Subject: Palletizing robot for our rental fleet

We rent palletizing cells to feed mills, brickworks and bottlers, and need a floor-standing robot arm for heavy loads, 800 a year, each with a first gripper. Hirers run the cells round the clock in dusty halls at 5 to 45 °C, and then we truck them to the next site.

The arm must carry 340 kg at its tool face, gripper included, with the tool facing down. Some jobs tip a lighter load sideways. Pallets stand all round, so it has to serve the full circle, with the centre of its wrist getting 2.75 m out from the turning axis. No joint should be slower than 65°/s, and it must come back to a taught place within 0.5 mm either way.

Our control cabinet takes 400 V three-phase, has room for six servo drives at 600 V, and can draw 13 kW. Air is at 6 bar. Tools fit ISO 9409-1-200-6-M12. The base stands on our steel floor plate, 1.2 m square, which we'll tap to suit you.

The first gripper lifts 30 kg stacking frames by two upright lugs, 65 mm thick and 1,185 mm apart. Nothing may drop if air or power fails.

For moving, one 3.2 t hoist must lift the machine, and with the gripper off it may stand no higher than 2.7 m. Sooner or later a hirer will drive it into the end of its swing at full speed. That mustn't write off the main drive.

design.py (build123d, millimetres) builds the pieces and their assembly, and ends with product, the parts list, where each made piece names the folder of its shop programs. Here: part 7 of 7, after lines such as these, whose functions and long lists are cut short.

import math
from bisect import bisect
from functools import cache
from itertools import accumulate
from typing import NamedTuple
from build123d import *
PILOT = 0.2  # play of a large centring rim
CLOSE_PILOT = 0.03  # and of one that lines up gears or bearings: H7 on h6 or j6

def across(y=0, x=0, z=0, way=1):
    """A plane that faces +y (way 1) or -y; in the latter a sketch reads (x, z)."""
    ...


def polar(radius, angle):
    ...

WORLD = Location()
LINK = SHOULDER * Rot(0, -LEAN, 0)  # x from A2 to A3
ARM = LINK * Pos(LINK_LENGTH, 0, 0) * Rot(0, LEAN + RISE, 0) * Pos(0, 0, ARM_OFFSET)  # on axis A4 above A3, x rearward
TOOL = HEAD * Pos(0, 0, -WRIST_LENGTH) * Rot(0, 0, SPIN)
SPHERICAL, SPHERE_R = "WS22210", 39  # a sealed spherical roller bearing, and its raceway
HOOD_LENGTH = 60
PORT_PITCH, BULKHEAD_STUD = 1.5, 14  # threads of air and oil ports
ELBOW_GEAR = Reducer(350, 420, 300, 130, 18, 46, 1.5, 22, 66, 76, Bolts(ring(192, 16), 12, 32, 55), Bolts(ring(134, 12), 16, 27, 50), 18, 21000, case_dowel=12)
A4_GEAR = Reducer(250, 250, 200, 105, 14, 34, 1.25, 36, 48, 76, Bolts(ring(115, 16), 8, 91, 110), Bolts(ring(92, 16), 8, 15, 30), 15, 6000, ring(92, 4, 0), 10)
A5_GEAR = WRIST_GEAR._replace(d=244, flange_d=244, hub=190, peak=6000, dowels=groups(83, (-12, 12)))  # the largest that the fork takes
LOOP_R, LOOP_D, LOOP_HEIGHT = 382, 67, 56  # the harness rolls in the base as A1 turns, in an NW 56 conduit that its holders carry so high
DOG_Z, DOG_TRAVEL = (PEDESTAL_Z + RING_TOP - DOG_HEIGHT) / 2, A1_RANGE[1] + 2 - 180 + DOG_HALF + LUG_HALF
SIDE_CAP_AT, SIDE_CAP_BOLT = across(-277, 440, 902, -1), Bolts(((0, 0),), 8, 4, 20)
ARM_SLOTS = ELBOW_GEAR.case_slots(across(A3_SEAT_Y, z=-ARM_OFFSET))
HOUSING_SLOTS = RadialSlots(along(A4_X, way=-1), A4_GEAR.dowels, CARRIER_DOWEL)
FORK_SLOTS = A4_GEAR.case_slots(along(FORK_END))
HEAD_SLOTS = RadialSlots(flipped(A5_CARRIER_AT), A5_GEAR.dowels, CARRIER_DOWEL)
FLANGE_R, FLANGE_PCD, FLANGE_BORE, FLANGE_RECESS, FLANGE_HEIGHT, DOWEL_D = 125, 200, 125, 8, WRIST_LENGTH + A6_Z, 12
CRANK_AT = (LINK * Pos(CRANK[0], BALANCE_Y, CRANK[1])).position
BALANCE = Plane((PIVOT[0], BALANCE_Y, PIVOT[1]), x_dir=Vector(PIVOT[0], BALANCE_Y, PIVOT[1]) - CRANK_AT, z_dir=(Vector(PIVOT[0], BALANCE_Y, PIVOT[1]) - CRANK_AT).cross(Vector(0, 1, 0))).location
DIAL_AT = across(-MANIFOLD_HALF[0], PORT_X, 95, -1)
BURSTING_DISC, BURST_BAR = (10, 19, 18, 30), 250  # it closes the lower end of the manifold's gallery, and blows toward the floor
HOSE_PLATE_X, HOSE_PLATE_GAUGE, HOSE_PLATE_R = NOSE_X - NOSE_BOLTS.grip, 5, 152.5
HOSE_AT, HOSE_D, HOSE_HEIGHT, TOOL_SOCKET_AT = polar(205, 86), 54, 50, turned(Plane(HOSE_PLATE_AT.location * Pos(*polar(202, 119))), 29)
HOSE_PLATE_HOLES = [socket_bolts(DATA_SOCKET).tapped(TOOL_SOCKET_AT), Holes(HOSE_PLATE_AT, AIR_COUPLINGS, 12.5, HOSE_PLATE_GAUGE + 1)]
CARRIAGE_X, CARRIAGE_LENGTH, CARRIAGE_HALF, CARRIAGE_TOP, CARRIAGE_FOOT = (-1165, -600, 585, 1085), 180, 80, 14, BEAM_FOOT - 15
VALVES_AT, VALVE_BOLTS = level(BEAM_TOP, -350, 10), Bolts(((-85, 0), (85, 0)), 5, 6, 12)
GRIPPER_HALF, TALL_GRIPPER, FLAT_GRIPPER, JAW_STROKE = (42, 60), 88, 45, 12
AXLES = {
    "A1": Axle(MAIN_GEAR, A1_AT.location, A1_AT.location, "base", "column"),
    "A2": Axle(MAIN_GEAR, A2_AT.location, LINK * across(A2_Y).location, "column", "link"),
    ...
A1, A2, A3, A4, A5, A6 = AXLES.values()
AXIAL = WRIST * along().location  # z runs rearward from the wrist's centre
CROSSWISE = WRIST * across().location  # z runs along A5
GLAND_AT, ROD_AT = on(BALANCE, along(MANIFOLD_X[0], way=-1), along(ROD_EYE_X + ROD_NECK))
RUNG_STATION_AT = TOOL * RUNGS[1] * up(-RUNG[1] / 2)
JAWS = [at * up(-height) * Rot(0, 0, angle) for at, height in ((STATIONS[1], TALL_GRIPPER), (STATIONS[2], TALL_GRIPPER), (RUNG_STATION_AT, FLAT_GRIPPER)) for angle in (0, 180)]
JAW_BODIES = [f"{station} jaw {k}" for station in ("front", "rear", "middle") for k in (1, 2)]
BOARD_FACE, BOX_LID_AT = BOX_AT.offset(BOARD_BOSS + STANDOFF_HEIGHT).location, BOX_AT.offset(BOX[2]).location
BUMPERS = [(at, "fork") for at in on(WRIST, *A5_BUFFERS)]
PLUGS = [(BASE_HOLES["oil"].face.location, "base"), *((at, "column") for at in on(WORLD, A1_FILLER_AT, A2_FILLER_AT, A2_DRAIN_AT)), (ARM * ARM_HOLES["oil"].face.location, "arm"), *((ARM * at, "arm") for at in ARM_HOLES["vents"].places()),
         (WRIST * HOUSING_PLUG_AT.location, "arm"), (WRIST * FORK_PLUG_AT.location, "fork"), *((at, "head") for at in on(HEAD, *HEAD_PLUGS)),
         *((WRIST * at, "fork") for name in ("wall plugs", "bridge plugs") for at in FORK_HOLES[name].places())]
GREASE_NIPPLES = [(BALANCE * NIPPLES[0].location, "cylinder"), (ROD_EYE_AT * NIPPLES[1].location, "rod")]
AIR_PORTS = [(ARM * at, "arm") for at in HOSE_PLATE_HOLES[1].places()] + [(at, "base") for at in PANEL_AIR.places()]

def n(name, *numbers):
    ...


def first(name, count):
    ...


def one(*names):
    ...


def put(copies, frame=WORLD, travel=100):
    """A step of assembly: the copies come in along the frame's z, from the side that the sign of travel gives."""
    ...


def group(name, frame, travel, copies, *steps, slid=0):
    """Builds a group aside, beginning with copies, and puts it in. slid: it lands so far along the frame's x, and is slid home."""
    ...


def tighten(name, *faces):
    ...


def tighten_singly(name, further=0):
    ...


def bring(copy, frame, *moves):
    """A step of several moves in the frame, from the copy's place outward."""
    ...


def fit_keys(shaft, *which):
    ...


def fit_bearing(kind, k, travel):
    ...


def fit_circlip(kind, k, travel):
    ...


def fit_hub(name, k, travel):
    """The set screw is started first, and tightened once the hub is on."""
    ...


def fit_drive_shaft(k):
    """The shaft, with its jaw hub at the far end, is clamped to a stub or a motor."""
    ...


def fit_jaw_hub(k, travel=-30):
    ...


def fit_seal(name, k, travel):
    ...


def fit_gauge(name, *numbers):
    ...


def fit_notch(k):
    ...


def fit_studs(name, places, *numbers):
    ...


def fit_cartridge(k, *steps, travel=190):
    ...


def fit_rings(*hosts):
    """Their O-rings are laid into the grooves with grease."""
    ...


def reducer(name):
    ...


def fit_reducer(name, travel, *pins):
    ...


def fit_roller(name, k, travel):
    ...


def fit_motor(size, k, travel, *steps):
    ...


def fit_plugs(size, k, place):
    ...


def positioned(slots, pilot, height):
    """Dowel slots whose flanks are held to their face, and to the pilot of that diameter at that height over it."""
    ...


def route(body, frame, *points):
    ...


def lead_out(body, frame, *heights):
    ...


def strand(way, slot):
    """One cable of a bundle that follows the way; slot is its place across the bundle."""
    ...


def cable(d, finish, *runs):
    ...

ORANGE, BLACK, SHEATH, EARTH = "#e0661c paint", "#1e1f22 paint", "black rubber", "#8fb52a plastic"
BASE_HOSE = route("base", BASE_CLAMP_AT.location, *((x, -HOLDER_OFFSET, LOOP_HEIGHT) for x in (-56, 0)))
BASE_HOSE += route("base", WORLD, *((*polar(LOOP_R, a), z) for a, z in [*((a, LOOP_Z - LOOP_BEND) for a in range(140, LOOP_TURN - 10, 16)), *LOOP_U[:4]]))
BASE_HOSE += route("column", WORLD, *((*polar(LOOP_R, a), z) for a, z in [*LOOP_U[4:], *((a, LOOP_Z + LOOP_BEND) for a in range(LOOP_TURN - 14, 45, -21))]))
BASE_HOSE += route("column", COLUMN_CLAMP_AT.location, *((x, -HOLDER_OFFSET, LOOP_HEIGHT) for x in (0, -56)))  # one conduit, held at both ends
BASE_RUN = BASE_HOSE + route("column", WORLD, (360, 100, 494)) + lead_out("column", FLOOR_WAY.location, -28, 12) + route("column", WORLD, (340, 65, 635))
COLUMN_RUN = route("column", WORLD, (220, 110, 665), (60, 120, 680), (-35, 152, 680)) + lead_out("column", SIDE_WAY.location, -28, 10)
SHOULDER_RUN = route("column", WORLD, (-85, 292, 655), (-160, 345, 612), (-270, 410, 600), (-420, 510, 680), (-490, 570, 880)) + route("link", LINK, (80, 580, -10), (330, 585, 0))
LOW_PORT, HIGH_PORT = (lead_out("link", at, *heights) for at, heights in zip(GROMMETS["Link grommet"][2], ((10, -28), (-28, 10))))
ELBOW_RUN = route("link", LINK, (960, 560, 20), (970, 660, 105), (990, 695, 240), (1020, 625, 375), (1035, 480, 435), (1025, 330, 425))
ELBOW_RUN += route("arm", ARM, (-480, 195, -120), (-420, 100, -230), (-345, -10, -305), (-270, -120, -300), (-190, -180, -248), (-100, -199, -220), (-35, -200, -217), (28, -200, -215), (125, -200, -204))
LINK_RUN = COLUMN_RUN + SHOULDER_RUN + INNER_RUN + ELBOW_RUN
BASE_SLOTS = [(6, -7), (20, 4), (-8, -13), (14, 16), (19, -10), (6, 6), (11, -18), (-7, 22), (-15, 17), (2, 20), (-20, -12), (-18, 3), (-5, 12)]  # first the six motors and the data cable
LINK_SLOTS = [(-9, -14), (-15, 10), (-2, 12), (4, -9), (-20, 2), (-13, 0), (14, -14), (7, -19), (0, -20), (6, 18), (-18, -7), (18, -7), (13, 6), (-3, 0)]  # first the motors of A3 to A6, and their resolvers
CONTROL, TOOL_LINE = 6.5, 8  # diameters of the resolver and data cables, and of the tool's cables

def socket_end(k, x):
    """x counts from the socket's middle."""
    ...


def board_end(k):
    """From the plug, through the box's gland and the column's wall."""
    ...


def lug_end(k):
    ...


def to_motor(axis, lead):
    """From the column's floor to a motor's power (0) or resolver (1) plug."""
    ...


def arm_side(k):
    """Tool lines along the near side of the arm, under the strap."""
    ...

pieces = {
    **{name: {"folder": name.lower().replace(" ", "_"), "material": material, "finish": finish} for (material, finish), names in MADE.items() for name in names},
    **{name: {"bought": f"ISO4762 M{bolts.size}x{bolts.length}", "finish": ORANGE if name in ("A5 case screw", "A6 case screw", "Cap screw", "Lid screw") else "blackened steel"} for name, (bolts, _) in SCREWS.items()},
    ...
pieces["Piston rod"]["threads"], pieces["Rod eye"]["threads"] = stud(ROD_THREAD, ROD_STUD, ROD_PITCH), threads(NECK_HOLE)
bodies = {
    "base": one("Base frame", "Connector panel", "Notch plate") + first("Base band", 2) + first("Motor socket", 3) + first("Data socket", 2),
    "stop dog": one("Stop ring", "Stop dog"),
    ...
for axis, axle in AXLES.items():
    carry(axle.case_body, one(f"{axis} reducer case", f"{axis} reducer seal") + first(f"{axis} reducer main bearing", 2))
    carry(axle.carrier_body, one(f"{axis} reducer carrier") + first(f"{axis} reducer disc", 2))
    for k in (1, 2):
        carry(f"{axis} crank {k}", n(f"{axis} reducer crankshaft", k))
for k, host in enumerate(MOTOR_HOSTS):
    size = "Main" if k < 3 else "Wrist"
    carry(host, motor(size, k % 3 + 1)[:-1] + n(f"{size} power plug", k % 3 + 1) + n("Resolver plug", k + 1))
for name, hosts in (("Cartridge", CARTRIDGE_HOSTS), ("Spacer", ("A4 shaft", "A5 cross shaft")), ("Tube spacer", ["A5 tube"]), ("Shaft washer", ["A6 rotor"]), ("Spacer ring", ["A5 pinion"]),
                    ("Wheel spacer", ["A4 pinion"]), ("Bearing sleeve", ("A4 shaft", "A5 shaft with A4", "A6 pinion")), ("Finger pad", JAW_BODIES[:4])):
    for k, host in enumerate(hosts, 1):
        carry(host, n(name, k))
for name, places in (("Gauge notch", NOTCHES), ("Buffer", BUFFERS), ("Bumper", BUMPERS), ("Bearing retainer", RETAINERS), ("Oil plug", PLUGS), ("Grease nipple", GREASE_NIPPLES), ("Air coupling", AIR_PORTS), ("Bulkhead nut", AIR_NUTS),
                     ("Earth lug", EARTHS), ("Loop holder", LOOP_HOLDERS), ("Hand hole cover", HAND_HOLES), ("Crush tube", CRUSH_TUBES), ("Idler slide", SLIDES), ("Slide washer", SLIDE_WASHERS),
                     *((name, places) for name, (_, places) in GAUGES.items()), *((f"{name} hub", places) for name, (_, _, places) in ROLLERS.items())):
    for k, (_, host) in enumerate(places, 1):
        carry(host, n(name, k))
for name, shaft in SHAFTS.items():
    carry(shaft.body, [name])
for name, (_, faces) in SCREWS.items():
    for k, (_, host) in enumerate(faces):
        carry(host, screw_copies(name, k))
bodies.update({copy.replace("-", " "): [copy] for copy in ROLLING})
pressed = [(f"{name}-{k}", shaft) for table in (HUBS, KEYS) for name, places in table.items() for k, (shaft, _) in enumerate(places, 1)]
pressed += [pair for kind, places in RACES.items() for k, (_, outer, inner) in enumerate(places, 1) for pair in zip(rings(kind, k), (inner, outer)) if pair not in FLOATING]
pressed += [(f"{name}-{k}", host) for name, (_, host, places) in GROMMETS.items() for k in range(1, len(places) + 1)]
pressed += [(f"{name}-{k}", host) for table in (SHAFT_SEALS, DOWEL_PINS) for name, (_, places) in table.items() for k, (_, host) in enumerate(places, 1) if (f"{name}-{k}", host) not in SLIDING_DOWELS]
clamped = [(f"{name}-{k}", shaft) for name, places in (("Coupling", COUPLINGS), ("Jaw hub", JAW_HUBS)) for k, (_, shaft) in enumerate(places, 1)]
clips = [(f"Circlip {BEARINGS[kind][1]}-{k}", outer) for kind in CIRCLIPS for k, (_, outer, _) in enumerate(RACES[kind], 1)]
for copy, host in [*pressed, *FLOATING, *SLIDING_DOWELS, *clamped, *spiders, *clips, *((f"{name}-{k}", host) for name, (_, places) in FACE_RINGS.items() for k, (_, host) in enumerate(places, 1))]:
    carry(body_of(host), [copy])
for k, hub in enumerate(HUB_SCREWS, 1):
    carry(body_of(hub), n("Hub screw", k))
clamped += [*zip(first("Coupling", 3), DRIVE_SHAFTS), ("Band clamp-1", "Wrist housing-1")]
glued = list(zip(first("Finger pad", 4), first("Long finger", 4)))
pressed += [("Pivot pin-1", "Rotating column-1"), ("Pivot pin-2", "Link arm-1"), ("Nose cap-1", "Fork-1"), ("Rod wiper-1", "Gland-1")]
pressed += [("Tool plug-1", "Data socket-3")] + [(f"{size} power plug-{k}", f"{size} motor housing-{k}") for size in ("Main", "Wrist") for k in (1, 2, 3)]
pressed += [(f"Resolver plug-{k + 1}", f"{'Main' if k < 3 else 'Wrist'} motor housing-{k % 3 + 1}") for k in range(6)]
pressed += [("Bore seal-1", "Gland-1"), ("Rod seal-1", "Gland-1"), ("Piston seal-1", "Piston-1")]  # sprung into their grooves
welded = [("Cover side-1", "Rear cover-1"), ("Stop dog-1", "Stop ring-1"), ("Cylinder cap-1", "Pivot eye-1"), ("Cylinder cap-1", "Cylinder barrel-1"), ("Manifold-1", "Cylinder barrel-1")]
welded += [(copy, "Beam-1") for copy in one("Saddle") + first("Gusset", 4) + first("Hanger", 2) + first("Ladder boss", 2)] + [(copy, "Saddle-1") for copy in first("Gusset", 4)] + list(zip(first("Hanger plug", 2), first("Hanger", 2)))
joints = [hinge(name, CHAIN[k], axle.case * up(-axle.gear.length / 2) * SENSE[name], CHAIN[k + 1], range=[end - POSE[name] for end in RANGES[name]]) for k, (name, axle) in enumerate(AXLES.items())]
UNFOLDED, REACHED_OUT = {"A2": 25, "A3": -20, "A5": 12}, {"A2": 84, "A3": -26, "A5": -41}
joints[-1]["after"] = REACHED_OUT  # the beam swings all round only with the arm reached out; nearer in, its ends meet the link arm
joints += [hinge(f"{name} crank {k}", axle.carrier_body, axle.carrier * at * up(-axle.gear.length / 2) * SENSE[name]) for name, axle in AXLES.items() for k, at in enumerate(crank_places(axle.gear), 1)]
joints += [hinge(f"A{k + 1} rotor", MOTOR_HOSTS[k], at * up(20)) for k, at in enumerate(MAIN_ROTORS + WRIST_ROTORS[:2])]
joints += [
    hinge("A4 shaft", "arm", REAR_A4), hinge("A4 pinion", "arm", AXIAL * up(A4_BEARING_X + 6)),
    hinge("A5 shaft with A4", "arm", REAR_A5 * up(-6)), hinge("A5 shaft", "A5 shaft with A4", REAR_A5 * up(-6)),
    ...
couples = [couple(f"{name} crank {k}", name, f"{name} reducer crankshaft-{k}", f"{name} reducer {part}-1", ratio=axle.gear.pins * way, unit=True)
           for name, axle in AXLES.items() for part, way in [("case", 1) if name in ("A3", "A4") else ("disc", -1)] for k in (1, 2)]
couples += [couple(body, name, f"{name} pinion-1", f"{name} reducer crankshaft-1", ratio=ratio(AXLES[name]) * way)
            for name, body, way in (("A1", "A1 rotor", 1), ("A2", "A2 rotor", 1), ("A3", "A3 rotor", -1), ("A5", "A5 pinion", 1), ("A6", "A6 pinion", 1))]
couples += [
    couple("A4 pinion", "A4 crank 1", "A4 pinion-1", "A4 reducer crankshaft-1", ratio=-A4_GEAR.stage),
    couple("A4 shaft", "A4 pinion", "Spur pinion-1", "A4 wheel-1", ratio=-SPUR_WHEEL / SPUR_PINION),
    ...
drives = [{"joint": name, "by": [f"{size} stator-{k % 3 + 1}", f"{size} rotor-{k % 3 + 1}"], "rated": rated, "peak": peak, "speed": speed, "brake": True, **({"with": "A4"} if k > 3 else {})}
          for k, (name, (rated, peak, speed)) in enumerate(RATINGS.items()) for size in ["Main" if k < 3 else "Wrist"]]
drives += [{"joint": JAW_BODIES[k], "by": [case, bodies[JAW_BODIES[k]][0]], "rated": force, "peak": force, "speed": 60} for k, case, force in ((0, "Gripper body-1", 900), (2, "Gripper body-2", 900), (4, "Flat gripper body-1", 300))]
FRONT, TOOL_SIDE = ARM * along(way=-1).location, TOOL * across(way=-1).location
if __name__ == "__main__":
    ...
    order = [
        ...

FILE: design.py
        *tighten("A3 carrier screw"), put(one("Elbow cover"), A3.case, 20), *tighten("Elbow cover screw"),
        *fit_motor("Main", 3, 450, *fit_hub("A3 pinion", 1, -60)),
        *group(
            "wrist", FRONT, 200, one("Fork"), *fit_studs("Oil plug", PLUGS, 11, *range(14, 20)), *fit_studs("Bumper", BUMPERS, 1, 2), put(first("Cover dowel", 2), CROSSWISE, 15),
            fit_bearing("6004", 15, -30),
            *group("centre shaft", AXIAL, 290, one("Centre shaft"), *fit_keys("Centre shaft-1", 0), *fit_hub("Bevel gear", 4, -130)), put(one("Shaft washer"), AXIAL, -20), *tighten("Shaft end screw"), put(one("Nose cap"), AXIAL, -15),
            *group("steady", AXIAL, 440, one("Shaft steady"), fit_bearing("6904", 1, -20)), *tighten("Steady screw"),
            *group("A5 tube", AXIAL, 370, one("A5 tube"), *fit_keys("A5 tube-1", 0), *fit_hub("Tube bevel gear", 1, -40), put(one("Tube spacer"), AXIAL, 270)),
            *group("A4 reducer", AXIAL, 290, reducer("A4"), put(first("Carrier dowel", 4), AXIAL, 15), put(first("A4 case dowel", 4), AXIAL, -15), fit_bearing("6006", 3, -25)), *tighten("A4 case screw"),
            *group("wrist housing", AXIAL, 270, one("Wrist housing"), put(one("Band clamp"), AXIAL, 90), *fit_studs("Oil plug", PLUGS, 10), *fit_gauge("A4 gauge cartridge"),
                   fit_bearing("6908", 1, 85), fit_circlip("6908", 1, 75), put(one("A4 pinion"), AXIAL, -145), put(one("Wheel spacer"), AXIAL, 70), *fit_keys("A4 pinion-1"), *fit_hub("A4 wheel", 1, 65)),
            *tighten("A4 carrier screw"), *fit_keys("A5 tube-1", 1), *fit_hub("A5 wheel", 1, 120),
            *group("back plate", AXIAL, 155, one("Back plate"), fit_bearing("6006", 4, -32), fit_bearing("6004", 16, 24), fit_seal("Centre shaft seal", 1, -10),
                   *fit_cartridge(3, *fit_hub("Spur pinion", 1, -32), *fit_jaw_hub(1)), *fit_cartridge(4, *fit_hub("Spur pinion", 2, -32), *fit_jaw_hub(2))),
            *fit_keys("Centre shaft-1", 1), *fit_jaw_hub(3),
            put(one("Arm extension"), AXIAL, 170), *tighten("Extension screw"),
            *group("head", FRONT, 260, one("Wrist head"), *fit_studs("Oil plug", PLUGS, 12, 13), *fit_notch(4), fit_bearing("6004", 17, 170), *fit_reducer("A5", -70, put(n("Carrier dowel", 5, 6, 7, 8), CROSSWISE, 15)), *tighten("A5 carrier screw"),
                   fit_bearing("61830", 1, 45), fit_circlip("61830", 1, 30), fit_seal("Head seal", 1, -20), *fit_cartridge(7, *fit_hub("Bevel gear", 3, -40)), *fit_reducer("A6", 110), *tighten("A6 case screw"), *fit_gauge("A6 gauge cartridge"),
                   put(one("Tool flange"), TOOL, -20), *tighten("A6 carrier screw")),
            put(one("Wrist cap"), CROSSWISE, -40), *tighten("Cap screw"),  # cap and trunnion line the head up before the A5 reducer is screwed down
            *group("trunnion", CROSSWISE, 200, one("Trunnion"), fit_seal("Trunnion seal", 1, -24),
                   *group("hollow shaft", CROSSWISE, 130, one("Hollow shaft"), fit_bearing("6006", 2, -130)),  # the seal lies right behind this bearing, so it goes onto its shaft first
                   fit_bearing("6006", 1, -50), *fit_keys("Hollow shaft-1"), *fit_hub("Tube bevel gear", 2, -40), *fit_hub("Hollow shaft pulley", 1, 32)),
            *tighten("Trunnion screw"), *tighten("A5 case screw"), *fit_gauge("A5 gauge cartridge"), *tighten("Gauge screw"),
            put(one("A5 pinion"), CROSSWISE, 310), fit_seal("Hollow shaft seal", 1, -60), *fit_keys("A5 pinion-1"), *fit_hub("Pulley", 3, 50), put(one("Spacer ring"), CROSSWISE, 20), fit_bearing("6004", 18, 14),
            *fit_cartridge(6, *fit_hub("Bevel gear", 2, -40)), *fit_hub("Flanged pulley", 4, 70),
            *fit_cartridge(5, *fit_hub("Bevel gear", 1, -40)), *fit_hub("Flanged pulley", 3, 40),
            {"put": one("A6 belt"), "in_place": "threaded"},  # closed belts, hooked behind the flanges and slid onto the plain pulleys
            fit_roller("A6 tensioner", 1, 80), *tighten("A6 tensioner screw"), {"put": one("A5 belt"), "in_place": "threaded"}, put(one("Belt cover"), CROSSWISE, 20), *tighten("Belt cover screw"),
            fit_roller("A5 tensioner", 1, 95), *tighten("A5 tensioner screw"), put(n("Hand hole cover", 2), CROSSWISE, 12), *tighten("Hand hole screw", 1), put(one("Wrist lid"), CROSSWISE, -20), *tighten("Lid screw")),
        *tighten_singly("Nose screw"),
        # The shafts go in from the rear, one at a time, and are guided into their spiders through the hand hole
        *(step for k in (1, 2) for step in (*fit_cartridge(k, *fit_drive_shaft(k), travel=850), *fit_hub("Flanged pulley", k, 60))),
        *group("motor plate", AXIAL, 60, one("Motor plate"), put(first("Idler slide", 2), AXIAL, -20), put(first("Slide washer", 4), AXIAL, 10), *tighten("Slide screw"), fit_roller("Idler", 1, 20), fit_roller("Idler", 2, 20), *tighten("Idler screw")),
        *tighten("Motor plate screw"),
        *fit_motor("Wrist", 1, 80, *fit_hub("Pulley", 1, -32)), *fit_motor("Wrist", 2, 80, *fit_hub("Pulley", 2, -32)),
        {"put": first("Motor belt", 2), "in_place": "threaded"},  # closed belts, laid on through the middle motor's opening
        *fit_motor("Wrist", 3, 920, *fit_drive_shaft(3)),
        put(one("Hand hole cover"), A3.case, -12), *tighten("Hand hole screw", 0),
        bring("Hose plate-1", AXIAL, (0, 0, -15), (*polar(200, 148), 0)), *tighten_singly("Hose plate screw"),
        put(n("Data socket", 3) + first("Air coupling", 2), AXIAL, 16), put(first("Bulkhead nut", 2), AXIAL, -12), *tighten("Data socket screw", 2), put(one("Tool plug"), AXIAL, 18),
        *(step for k in range(6) for step in fit_plugs("Main" if k < 3 else "Wrist", k % 3 + 1, k)),
        put(one("Cable strap"), A3.case, -30), *tighten("Strap screw"), put(one("Hose clamp"), A3.case, -10), *tighten("Hose clamp screw", 0),
        put(one("Counterweight"), AXIAL, 480), put(one("Shim"), AXIAL, -130), *tighten_singly("Counterweight screw", 40),
        *group("counterbalance", A2.case, 60, one("Cylinder barrel"), put(one("Manifold"), GLAND_AT, 55), put(one("Cylinder cap"), GLAND_AT, -20), put(one("Pivot eye"), GLAND_AT, -20), put(one("Breather"), GLAND_AT, -12),
               *group("piston rod", GLAND_AT, 340, one("Piston rod"), put(one("Rod eye"), ROD_AT, -35),
                      *group("gland", ROD_AT, 360, one("Gland"), {"put": one("Bore seal", "Rod guide", "Rod seal"), "in_place": "opened"}, put(one("Rod wiper"), GLAND_AT, 10)),
                      *group("piston", ROD_AT, 20, one("Piston"), {"put": one("Socket seal", "Piston seal", "Piston guide"), "in_place": "opened"}), *tighten("Piston screw")),
               *tighten("Gland screw"), put(one("Bursting disc"), BALANCE, -12), put(one("Charging coupling"), BALANCE, 12), *fit_studs("Grease nipple", GREASE_NIPPLES, 1, 2),
               *(step for k in (1, 2) for step in group(f"accumulator {k}", ROD_AT, 21, n("Accumulator", k), *fit_rings(f"Accumulator-{k}"))),
               *group("gauge", BALANCE * DIAL_AT.location, 16, one("Pressure gauge"), *fit_rings("Pressure gauge-1")),
               put(one("Accumulator guard"), ROD_AT, 70), *tighten("Guard screw"), *(step for k in (1, 2) for step in (fit_bearing(SPHERICAL, k, 45), fit_circlip(SPHERICAL, k, 20)))),
        put(first("Pin cap", 2), A2.case, 20), *tighten("Pin screw"),
        put(one("Board box"), BOARD_FACE, 20), *tighten("Box screw"), put(first("Standoff", 6), BOARD_FACE, 50), put(one("Resolver board"), BOARD_FACE, 40), *tighten("Board screw"), put(one("Box lid"), BOARD_FACE, 10), *tighten("Box lid screw"),
        *group("rear cover", BOARD_FACE, 120, one("Rear cover"), put(one("Cover side"), A2.case, 20)), *tighten("Rear cover screw"),
        bring("Cable bracket-1", WORLD, (-30, 0, 0), (0, 0, 280)), *(bring(copy, WORLD, (-30, 0, 0), (0, 0, 180)) for copy in first("Bracket screw", 2)),
        put(one("Side cap"), SIDE_CAP_AT.location, 20), *tighten("Side cap screw"), *tighten("Rib screw"),
        put(first("Dowel", 2), TOOL, -15), put(one("Adapter plate"), TOOL, -20), *tighten("Tool screw"),
        *group(
            "gripper", TOOL, -20, one("Beam"), put(one("Saddle"), TOOL, 20), put(n("Gusset", 1, 2) + n("Ladder boss", 1), TOOL_SIDE, -120), put(n("Gusset", 3, 4) + n("Ladder boss", 2), TOOL_SIDE, 120),
            *(step for k in (1, 2) for step in group(f"hanger {k}", TOOL, -20, n("Hanger", k), put(n("Hanger plug", k), TOOL, -20))),  # each plug is welded from inside its tube
            put(first("Hanger foot", 2), TOOL, -20), *tighten("Hanger screw"), put(one("End stop"), TOOL_SIDE, 20), *tighten("End stop screw"),
            put(one("Valve terminal"), TOOL, 20), *tighten("Valve screw"), {"put": one("Cable tie"), "in_place": "tied"},
            *group("front end", TOOL, -160, n("Carriage", 1), put(n("End block", 1), TOOL, -20), *tighten("Station screw", 0),
                   *group("sensor", TOOL, -20, one("Sensor plate"), put(one("Distance sensor"), TOOL, -20), *tighten("Sensor screw")), *tighten("Sensor plate screw")),
            *group("rear end", TOOL, -160, n("Carriage", 4), put(n("End block", 2), TOOL, -20), *tighten("Station screw", 3), put(first("Stud", 4), TOOL, -30)),
            *(step for k in (1, 2) for step in group(f"station {k}", TOOL, -160, n("Carriage", k + 1), put(n("Gripper body", k) + n("Gripper jaw", 2 * k - 1, 2 * k), TOOL, -20), *tighten("Station screw", k),
                                                     put(n("Long finger", 2 * k - 1, 2 * k), TOOL, -40), *tighten("Finger screw", 2 * k - 2, 2 * k - 1),
                                                     *(put(n("Finger pad", j), JAWS[j - 1] * across().location, -20) for j in (2 * k - 1, 2 * k)), slid=math.copysign(10, CARRIAGE_X[k]))),
            *tighten("Carriage screw"), put(first("Carriage cap", 4), TOOL, 40), *tighten("Carriage cap screw"), put(one("Stop arm"), TOOL_SIDE, 20), *tighten("Stop arm screw"),
            *group("ladder", TOOL, -100, n("Rung", 2), put(one("Flat gripper body") + first("Flat gripper jaw", 2), RUNG_STATION_AT, -20), *tighten("Rung station screw"), put(first("Hook finger", 2), RUNG_STATION_AT, -40),
                   *tighten("Finger screw", 4, 5), put(n("Ladder side", 1), TOOL_SIDE, -20), put(n("Rung", 1), TOOL_SIDE, 20), put(n("Ladder side", 2), TOOL_SIDE, 20), *tighten("Rung screw")),
            put(n("Retainer", 1), TOOL_SIDE, -20), put(n("Retainer", 2), TOOL_SIDE, 20), *tighten("Ladder screw")),
        *tighten("Saddle screw"),
    ]

    # Supply, all from the control cabinet (400 V three-phase, 13 kVA), whose two-channel stop circuit opens the drives' contactors and drops the brakes:
    #   600 V link, six fused servo drives: three motor sockets, each for two motors, then one power cable with an earth core to each motor. A1 to A3: 24 A, 75 A peak, 6 mm2. A4 to A6: 8 A, 24 A peak, 1.5 mm2.
    #   Earth, 16 mm2: from the first motor socket to a screw of its own on base, column, link arm and arm.
    #   24 V 8 A for the six brakes: a pair in each motor's power cable.
    #   24 V 1 A and RS-485 for the resolver board: first data socket, data cable. The board excites each resolver with 7 V, and reads it and its thermistor, by a screened cable of its own.
    #   24 V 2 A and signals for the gripper: second data socket, tool lines, plug on the hose plate, then the hose to the valve terminal, which feeds the sensor.
    #   Air at 6 bar: two couplings on the base's panel, two hoses, two couplings on the hose plate, then the same hose to the valve terminal, and a twin tube to each gripper.
    TOOL_PLUG_END = lead_out("arm", ARM * TOOL_SOCKET_AT.location, 170, HOOD_LENGTH + 49)
    AIR_ENDS = [lead_out(body, at, 110, 52) for at, body in AIR_PORTS[:2]]
    TOOL_STARTS = [socket_end(4, 14 - 14 * k) for k in range(3)] + [route(body, at, (0, 0, 2 - BULKHEAD_STUD), (-12, 0, -45)) for at, body in AIR_PORTS[2:]]
    TOOL_RUNS = [start + strand(BASE_RUN, low) + strand(LINK_RUN, high) for start, low, high in zip(TOOL_STARTS, BASE_SLOTS[-5:], LINK_SLOTS[-5:])]
    EARTH_RUN = strand(LINK_RUN, LINK_SLOTS[-6])
    COIL = [(-375 + 75 * math.cos(k * math.pi / 3) + 2 * k, -62 - 0.8 * k, -50 + (78 - k / 2) * math.sin(k * math.pi / 3)) for k in range(1, 28)]
    cables = [
        *(cable(13 if k < 3 else 11, SHEATH, socket_end(k % 3, 20 if k < 3 else -20), strand(BASE_RUN, BASE_SLOTS[k]), to_motor(k, 0)) for k in range(6)),
        *(cable(CONTROL, SHEATH, board_end(k), to_motor(k, 1)) for k in range(6)),
        cable(CONTROL, SHEATH, socket_end(3, 0), strand(BASE_RUN, BASE_SLOTS[6])[:-1], board_end(6)[::-1]),
        cable(6, EARTH, socket_end(0, 46), lug_end(0)[::-1]),
        cable(6, EARTH, lug_end(0), strand(BASE_RUN, BASE_SLOTS[-6]), route("column", WORLD, (305, 10, 620)), lug_end(1)[::-1]),
        cable(6, EARTH, lug_end(1), EARTH_RUN[:len(COLUMN_RUN + SHOULDER_RUN)], route("link", LINK, (470, 590, 30), (535, 525, 10)), lug_end(2)[::-1]),
        cable(6, EARTH, lug_end(2), route("link", LINK, (535, 530, 0), (505, 530, 0)), EARTH_RUN[LINK_RUN.index(LOW_PORT[0]):-1], route("arm", ARM, (50, -165, -185), (25, -132, -181)), lug_end(3)[::-1]),
        *(cable(TOOL_LINE, SHEATH, TOOL_RUNS[k], arm_side(2 * k + k % 2), TOOL_PLUG_END) for k in range(3)),
        cable(18, "#5f9a84 plastic", TOOL_RUNS[3], route("arm", ARM, (200, -240, -190), (262, -260, -106), (251, -260, -20), (174, -260, 71), (73, -255, 124), (-39, -245, 135), (-160, -215, 85)), AIR_ENDS[0]),
        cable(10, "#2a8fc0 plastic", TOOL_RUNS[4], route("arm", ARM, (195, -250, -178), (231, -270, -90), (186, -270, -18), (80, -270, 58), (-38, -265, 93), (-150, -240, 70), (-235, -195, -20)), AIR_ENDS[1]),
        *(cable(d - 2, SHEATH, run) for d, run in ((LOOP_D, BASE_HOSE), (HOSE_D, SHOULDER_RUN), (HOSE_D, HIGH_PORT[1:] + ELBOW_RUN))),  # conduits
        cable(HOSE_D - 6, SHEATH, route("arm", ARM, (HOSE_PLATE_X + 40, *HOSE_AT), (HOSE_PLATE_X - 30, *HOSE_AT), (-640, 110, 165), (-838, 140, 168), (-1103, 110, 247), (-1360, 70, 290), (-1631, 40, 239), (-1790, 15, 90)),
              route("flange", TOOL, (-420, 10, 210)), lead_out("flange", TOOL * VALVES_AT.location * Pos(45, 0, 0), 110, 40)),

        *(cable(10, SHEATH, lead_out("arm", ARM * at, -BULKHEAD_STUD + 2, -50), route("arm", ARM, *way, (HOSE_PLATE_X - 60, HOSE_AT[0] - 10, HOSE_AT[1] + 10), (HOSE_PLATE_X - 130, 40, 190)))
          for at, way in ((TOOL_SOCKET_AT.location, ()), *((at, [(HOSE_PLATE_X - 70, *polar(200 + 12 * k, a)) for a in (160, 130)]) for k, at in enumerate(HOSE_PLATE_HOLES[1].places())))),
        cable(7, "#2a7fc8 plastic", route("flange", TOOL, (-385, -20, 0), *COIL, (-440, -62, -150), (-510, -40, -185), (-523, -30, -190))),
        cable(7, "#2a7fc8 plastic", route("flange", TOOL, (-275, 30, -15), (-235, 45, -20), (-195, 120, -30), (-150, 178, -30), (150, 178, -30), (200, 120, -30), (300, 40, -24), (440, 20, -10), (585, 0, -20), (680, -20, -22), (703, -52, -27), (715, -64, -80), (695, -55, -160), (662, -30, -195))),
        cable(7, "#5c7c98 plastic", route("flange", TOOL, (-275, 20, -7), (-235, 45, -12), (-195, 120, -22), (-150, 178, -22), (150, 178, -22), (200, 120, -22), (300, 40, -16), (440, 20, -2), (585, 0, -12), (760, 10, -22),
                                          (895, 0, -24), (925, -50, -38), (870, -82, -78), (815, -62, -89), (815, -25, -89), (880, 0, -87), (1140, 0, -87), (1180, 0, -112))),
        cable(7, "#2a7fc8 plastic", route("flange", TOOL, (-275, 10, -15), (-240, -40, -20), (-215, -66, -70), (-150, -66, -145), (-80, -50, -160), (160, -20, -160), (270, 40, -200), (290, 70, -270), (262, 60, -335))),
        cable(7, SHEATH, route("flange", TOOL, (-425, 10, -15), (-520, 0, -20), (-720, 0, -25), (-770, -45, -22), (-810, -64, -70), (-860, -60, -145), (-960, 0, -165), (-1070, 60, -260), (-1110, 50, -500), (-1150, 10, -580), (-1162, -7, -541))),
        cable(14, "#23303a plastic", route("flange", TOOL, (1180, 0, -112), (1215, 0, -112), (1250, 0, -140), (1250, 0, -200)), route("flange", WORLD, (245, 0, 1374), (203, -10, 1230), (150, -25, 1160), (110, -45, 1130))),  # the rear station's spare line hangs loose
    ]

    tolerances = {
        "Arm housing": positioned(ARM_SLOTS, ELBOW_GEAR.d + CLOSE_PILOT, -2),
        "Fork": positioned(FORK_SLOTS, A4_GEAR.hub + 1 - PILOT, 2),
        "Wrist housing": positioned(HOUSING_SLOTS, A4_GEAR.hub + CLOSE_PILOT, 2),
        "Wrist head": positioned(HEAD_SLOTS, A5_GEAR.hub + CLOSE_PILOT, 2),
    }

    product = {
        "name": "KUKA KR 360 L340 PA palletizing robot with beam gripper",
        "yearly": 800,
        "pieces": pieces,
        "bodies": bodies,
        "joins": [[*pair, "press"] for pair in pressed] + [[*pair, "weld"] for pair in welded] + [[*pair, "clamp"] for pair in clamped] + [[*pair, "glue"] for pair in glued] + [[*pair, "snap"] for pair in clips] + [["Cable tie-1", "Beam-1", "tie"]],
        "tolerances": tolerances,
        "joints": joints,
        "loops": [{"between": ["rod", "link"], "at": list(CRANK_AT), "axis": [0, 1, 0]}],
        "couples": couples,
        "followers": [{"joint": "stop dog", "between": ["Stop dog-1", "Rotating column-1"], "pushed": True}],
        "stops": [{"joint": "stop dog", "at": side * DOG_TRAVEL, "between": ["Stop dog-1", copy]} for side, copy in zip((1, -1), first("Crush tube", 2))],
        "drives": drives,
        "tools": [{"on": "Tool flange-1", "at": list(TOOL.position), "payload_kg": 340}],
        "cables": cables,
        "order": order,
        "show": [
            {"move": {**UNFOLDED, "A6": 90}, "seconds": 0.8},
            {"move": REACHED_OUT, "seconds": 1},
            {"move": {JAW_BODIES[k]: JAW_STROKE for k in (0, 2, 4)}, "seconds": 0.3},
            {"move": {"A2": 50, "A3": -30, "A5": -3}, "seconds": 0.8},
            {"move": {"A1": 80, "A4": 12, "A6": 60}, "seconds": 1.1},
            {"move": {"A2": 80, "A3": -24, "A4": 0, "A5": -39}, "seconds": 0.8},
            {"move": {JAW_BODIES[k]: 0 for k in (0, 2, 4)}, "seconds": 0.3},
            {"move": {**UNFOLDED, "A1": 30, "A6": 90}, "seconds": 1},
            {"move": {name: 0 for name in AXLES}, "seconds": 0.8},
        ],
        "stands": False,
        "mounted": ["Base frame-1"],
        # 2375 kg for the robot, and an estimate of 110 kg for the gripper
        "spec": {"grams": 2485000, "volts": 600, "watts": 13000, "mates": [["Tool flange-1", f"PCD {FLANGE_PCD}"]],
                 "loads": [{"on": "Tool flange-1", "newtons": 3335, "way": [0, 0, -1], "at": list(TOOL.position)}, {"in": "Cylinder barrel-1", "bar": BURST_BAR}]},
    }
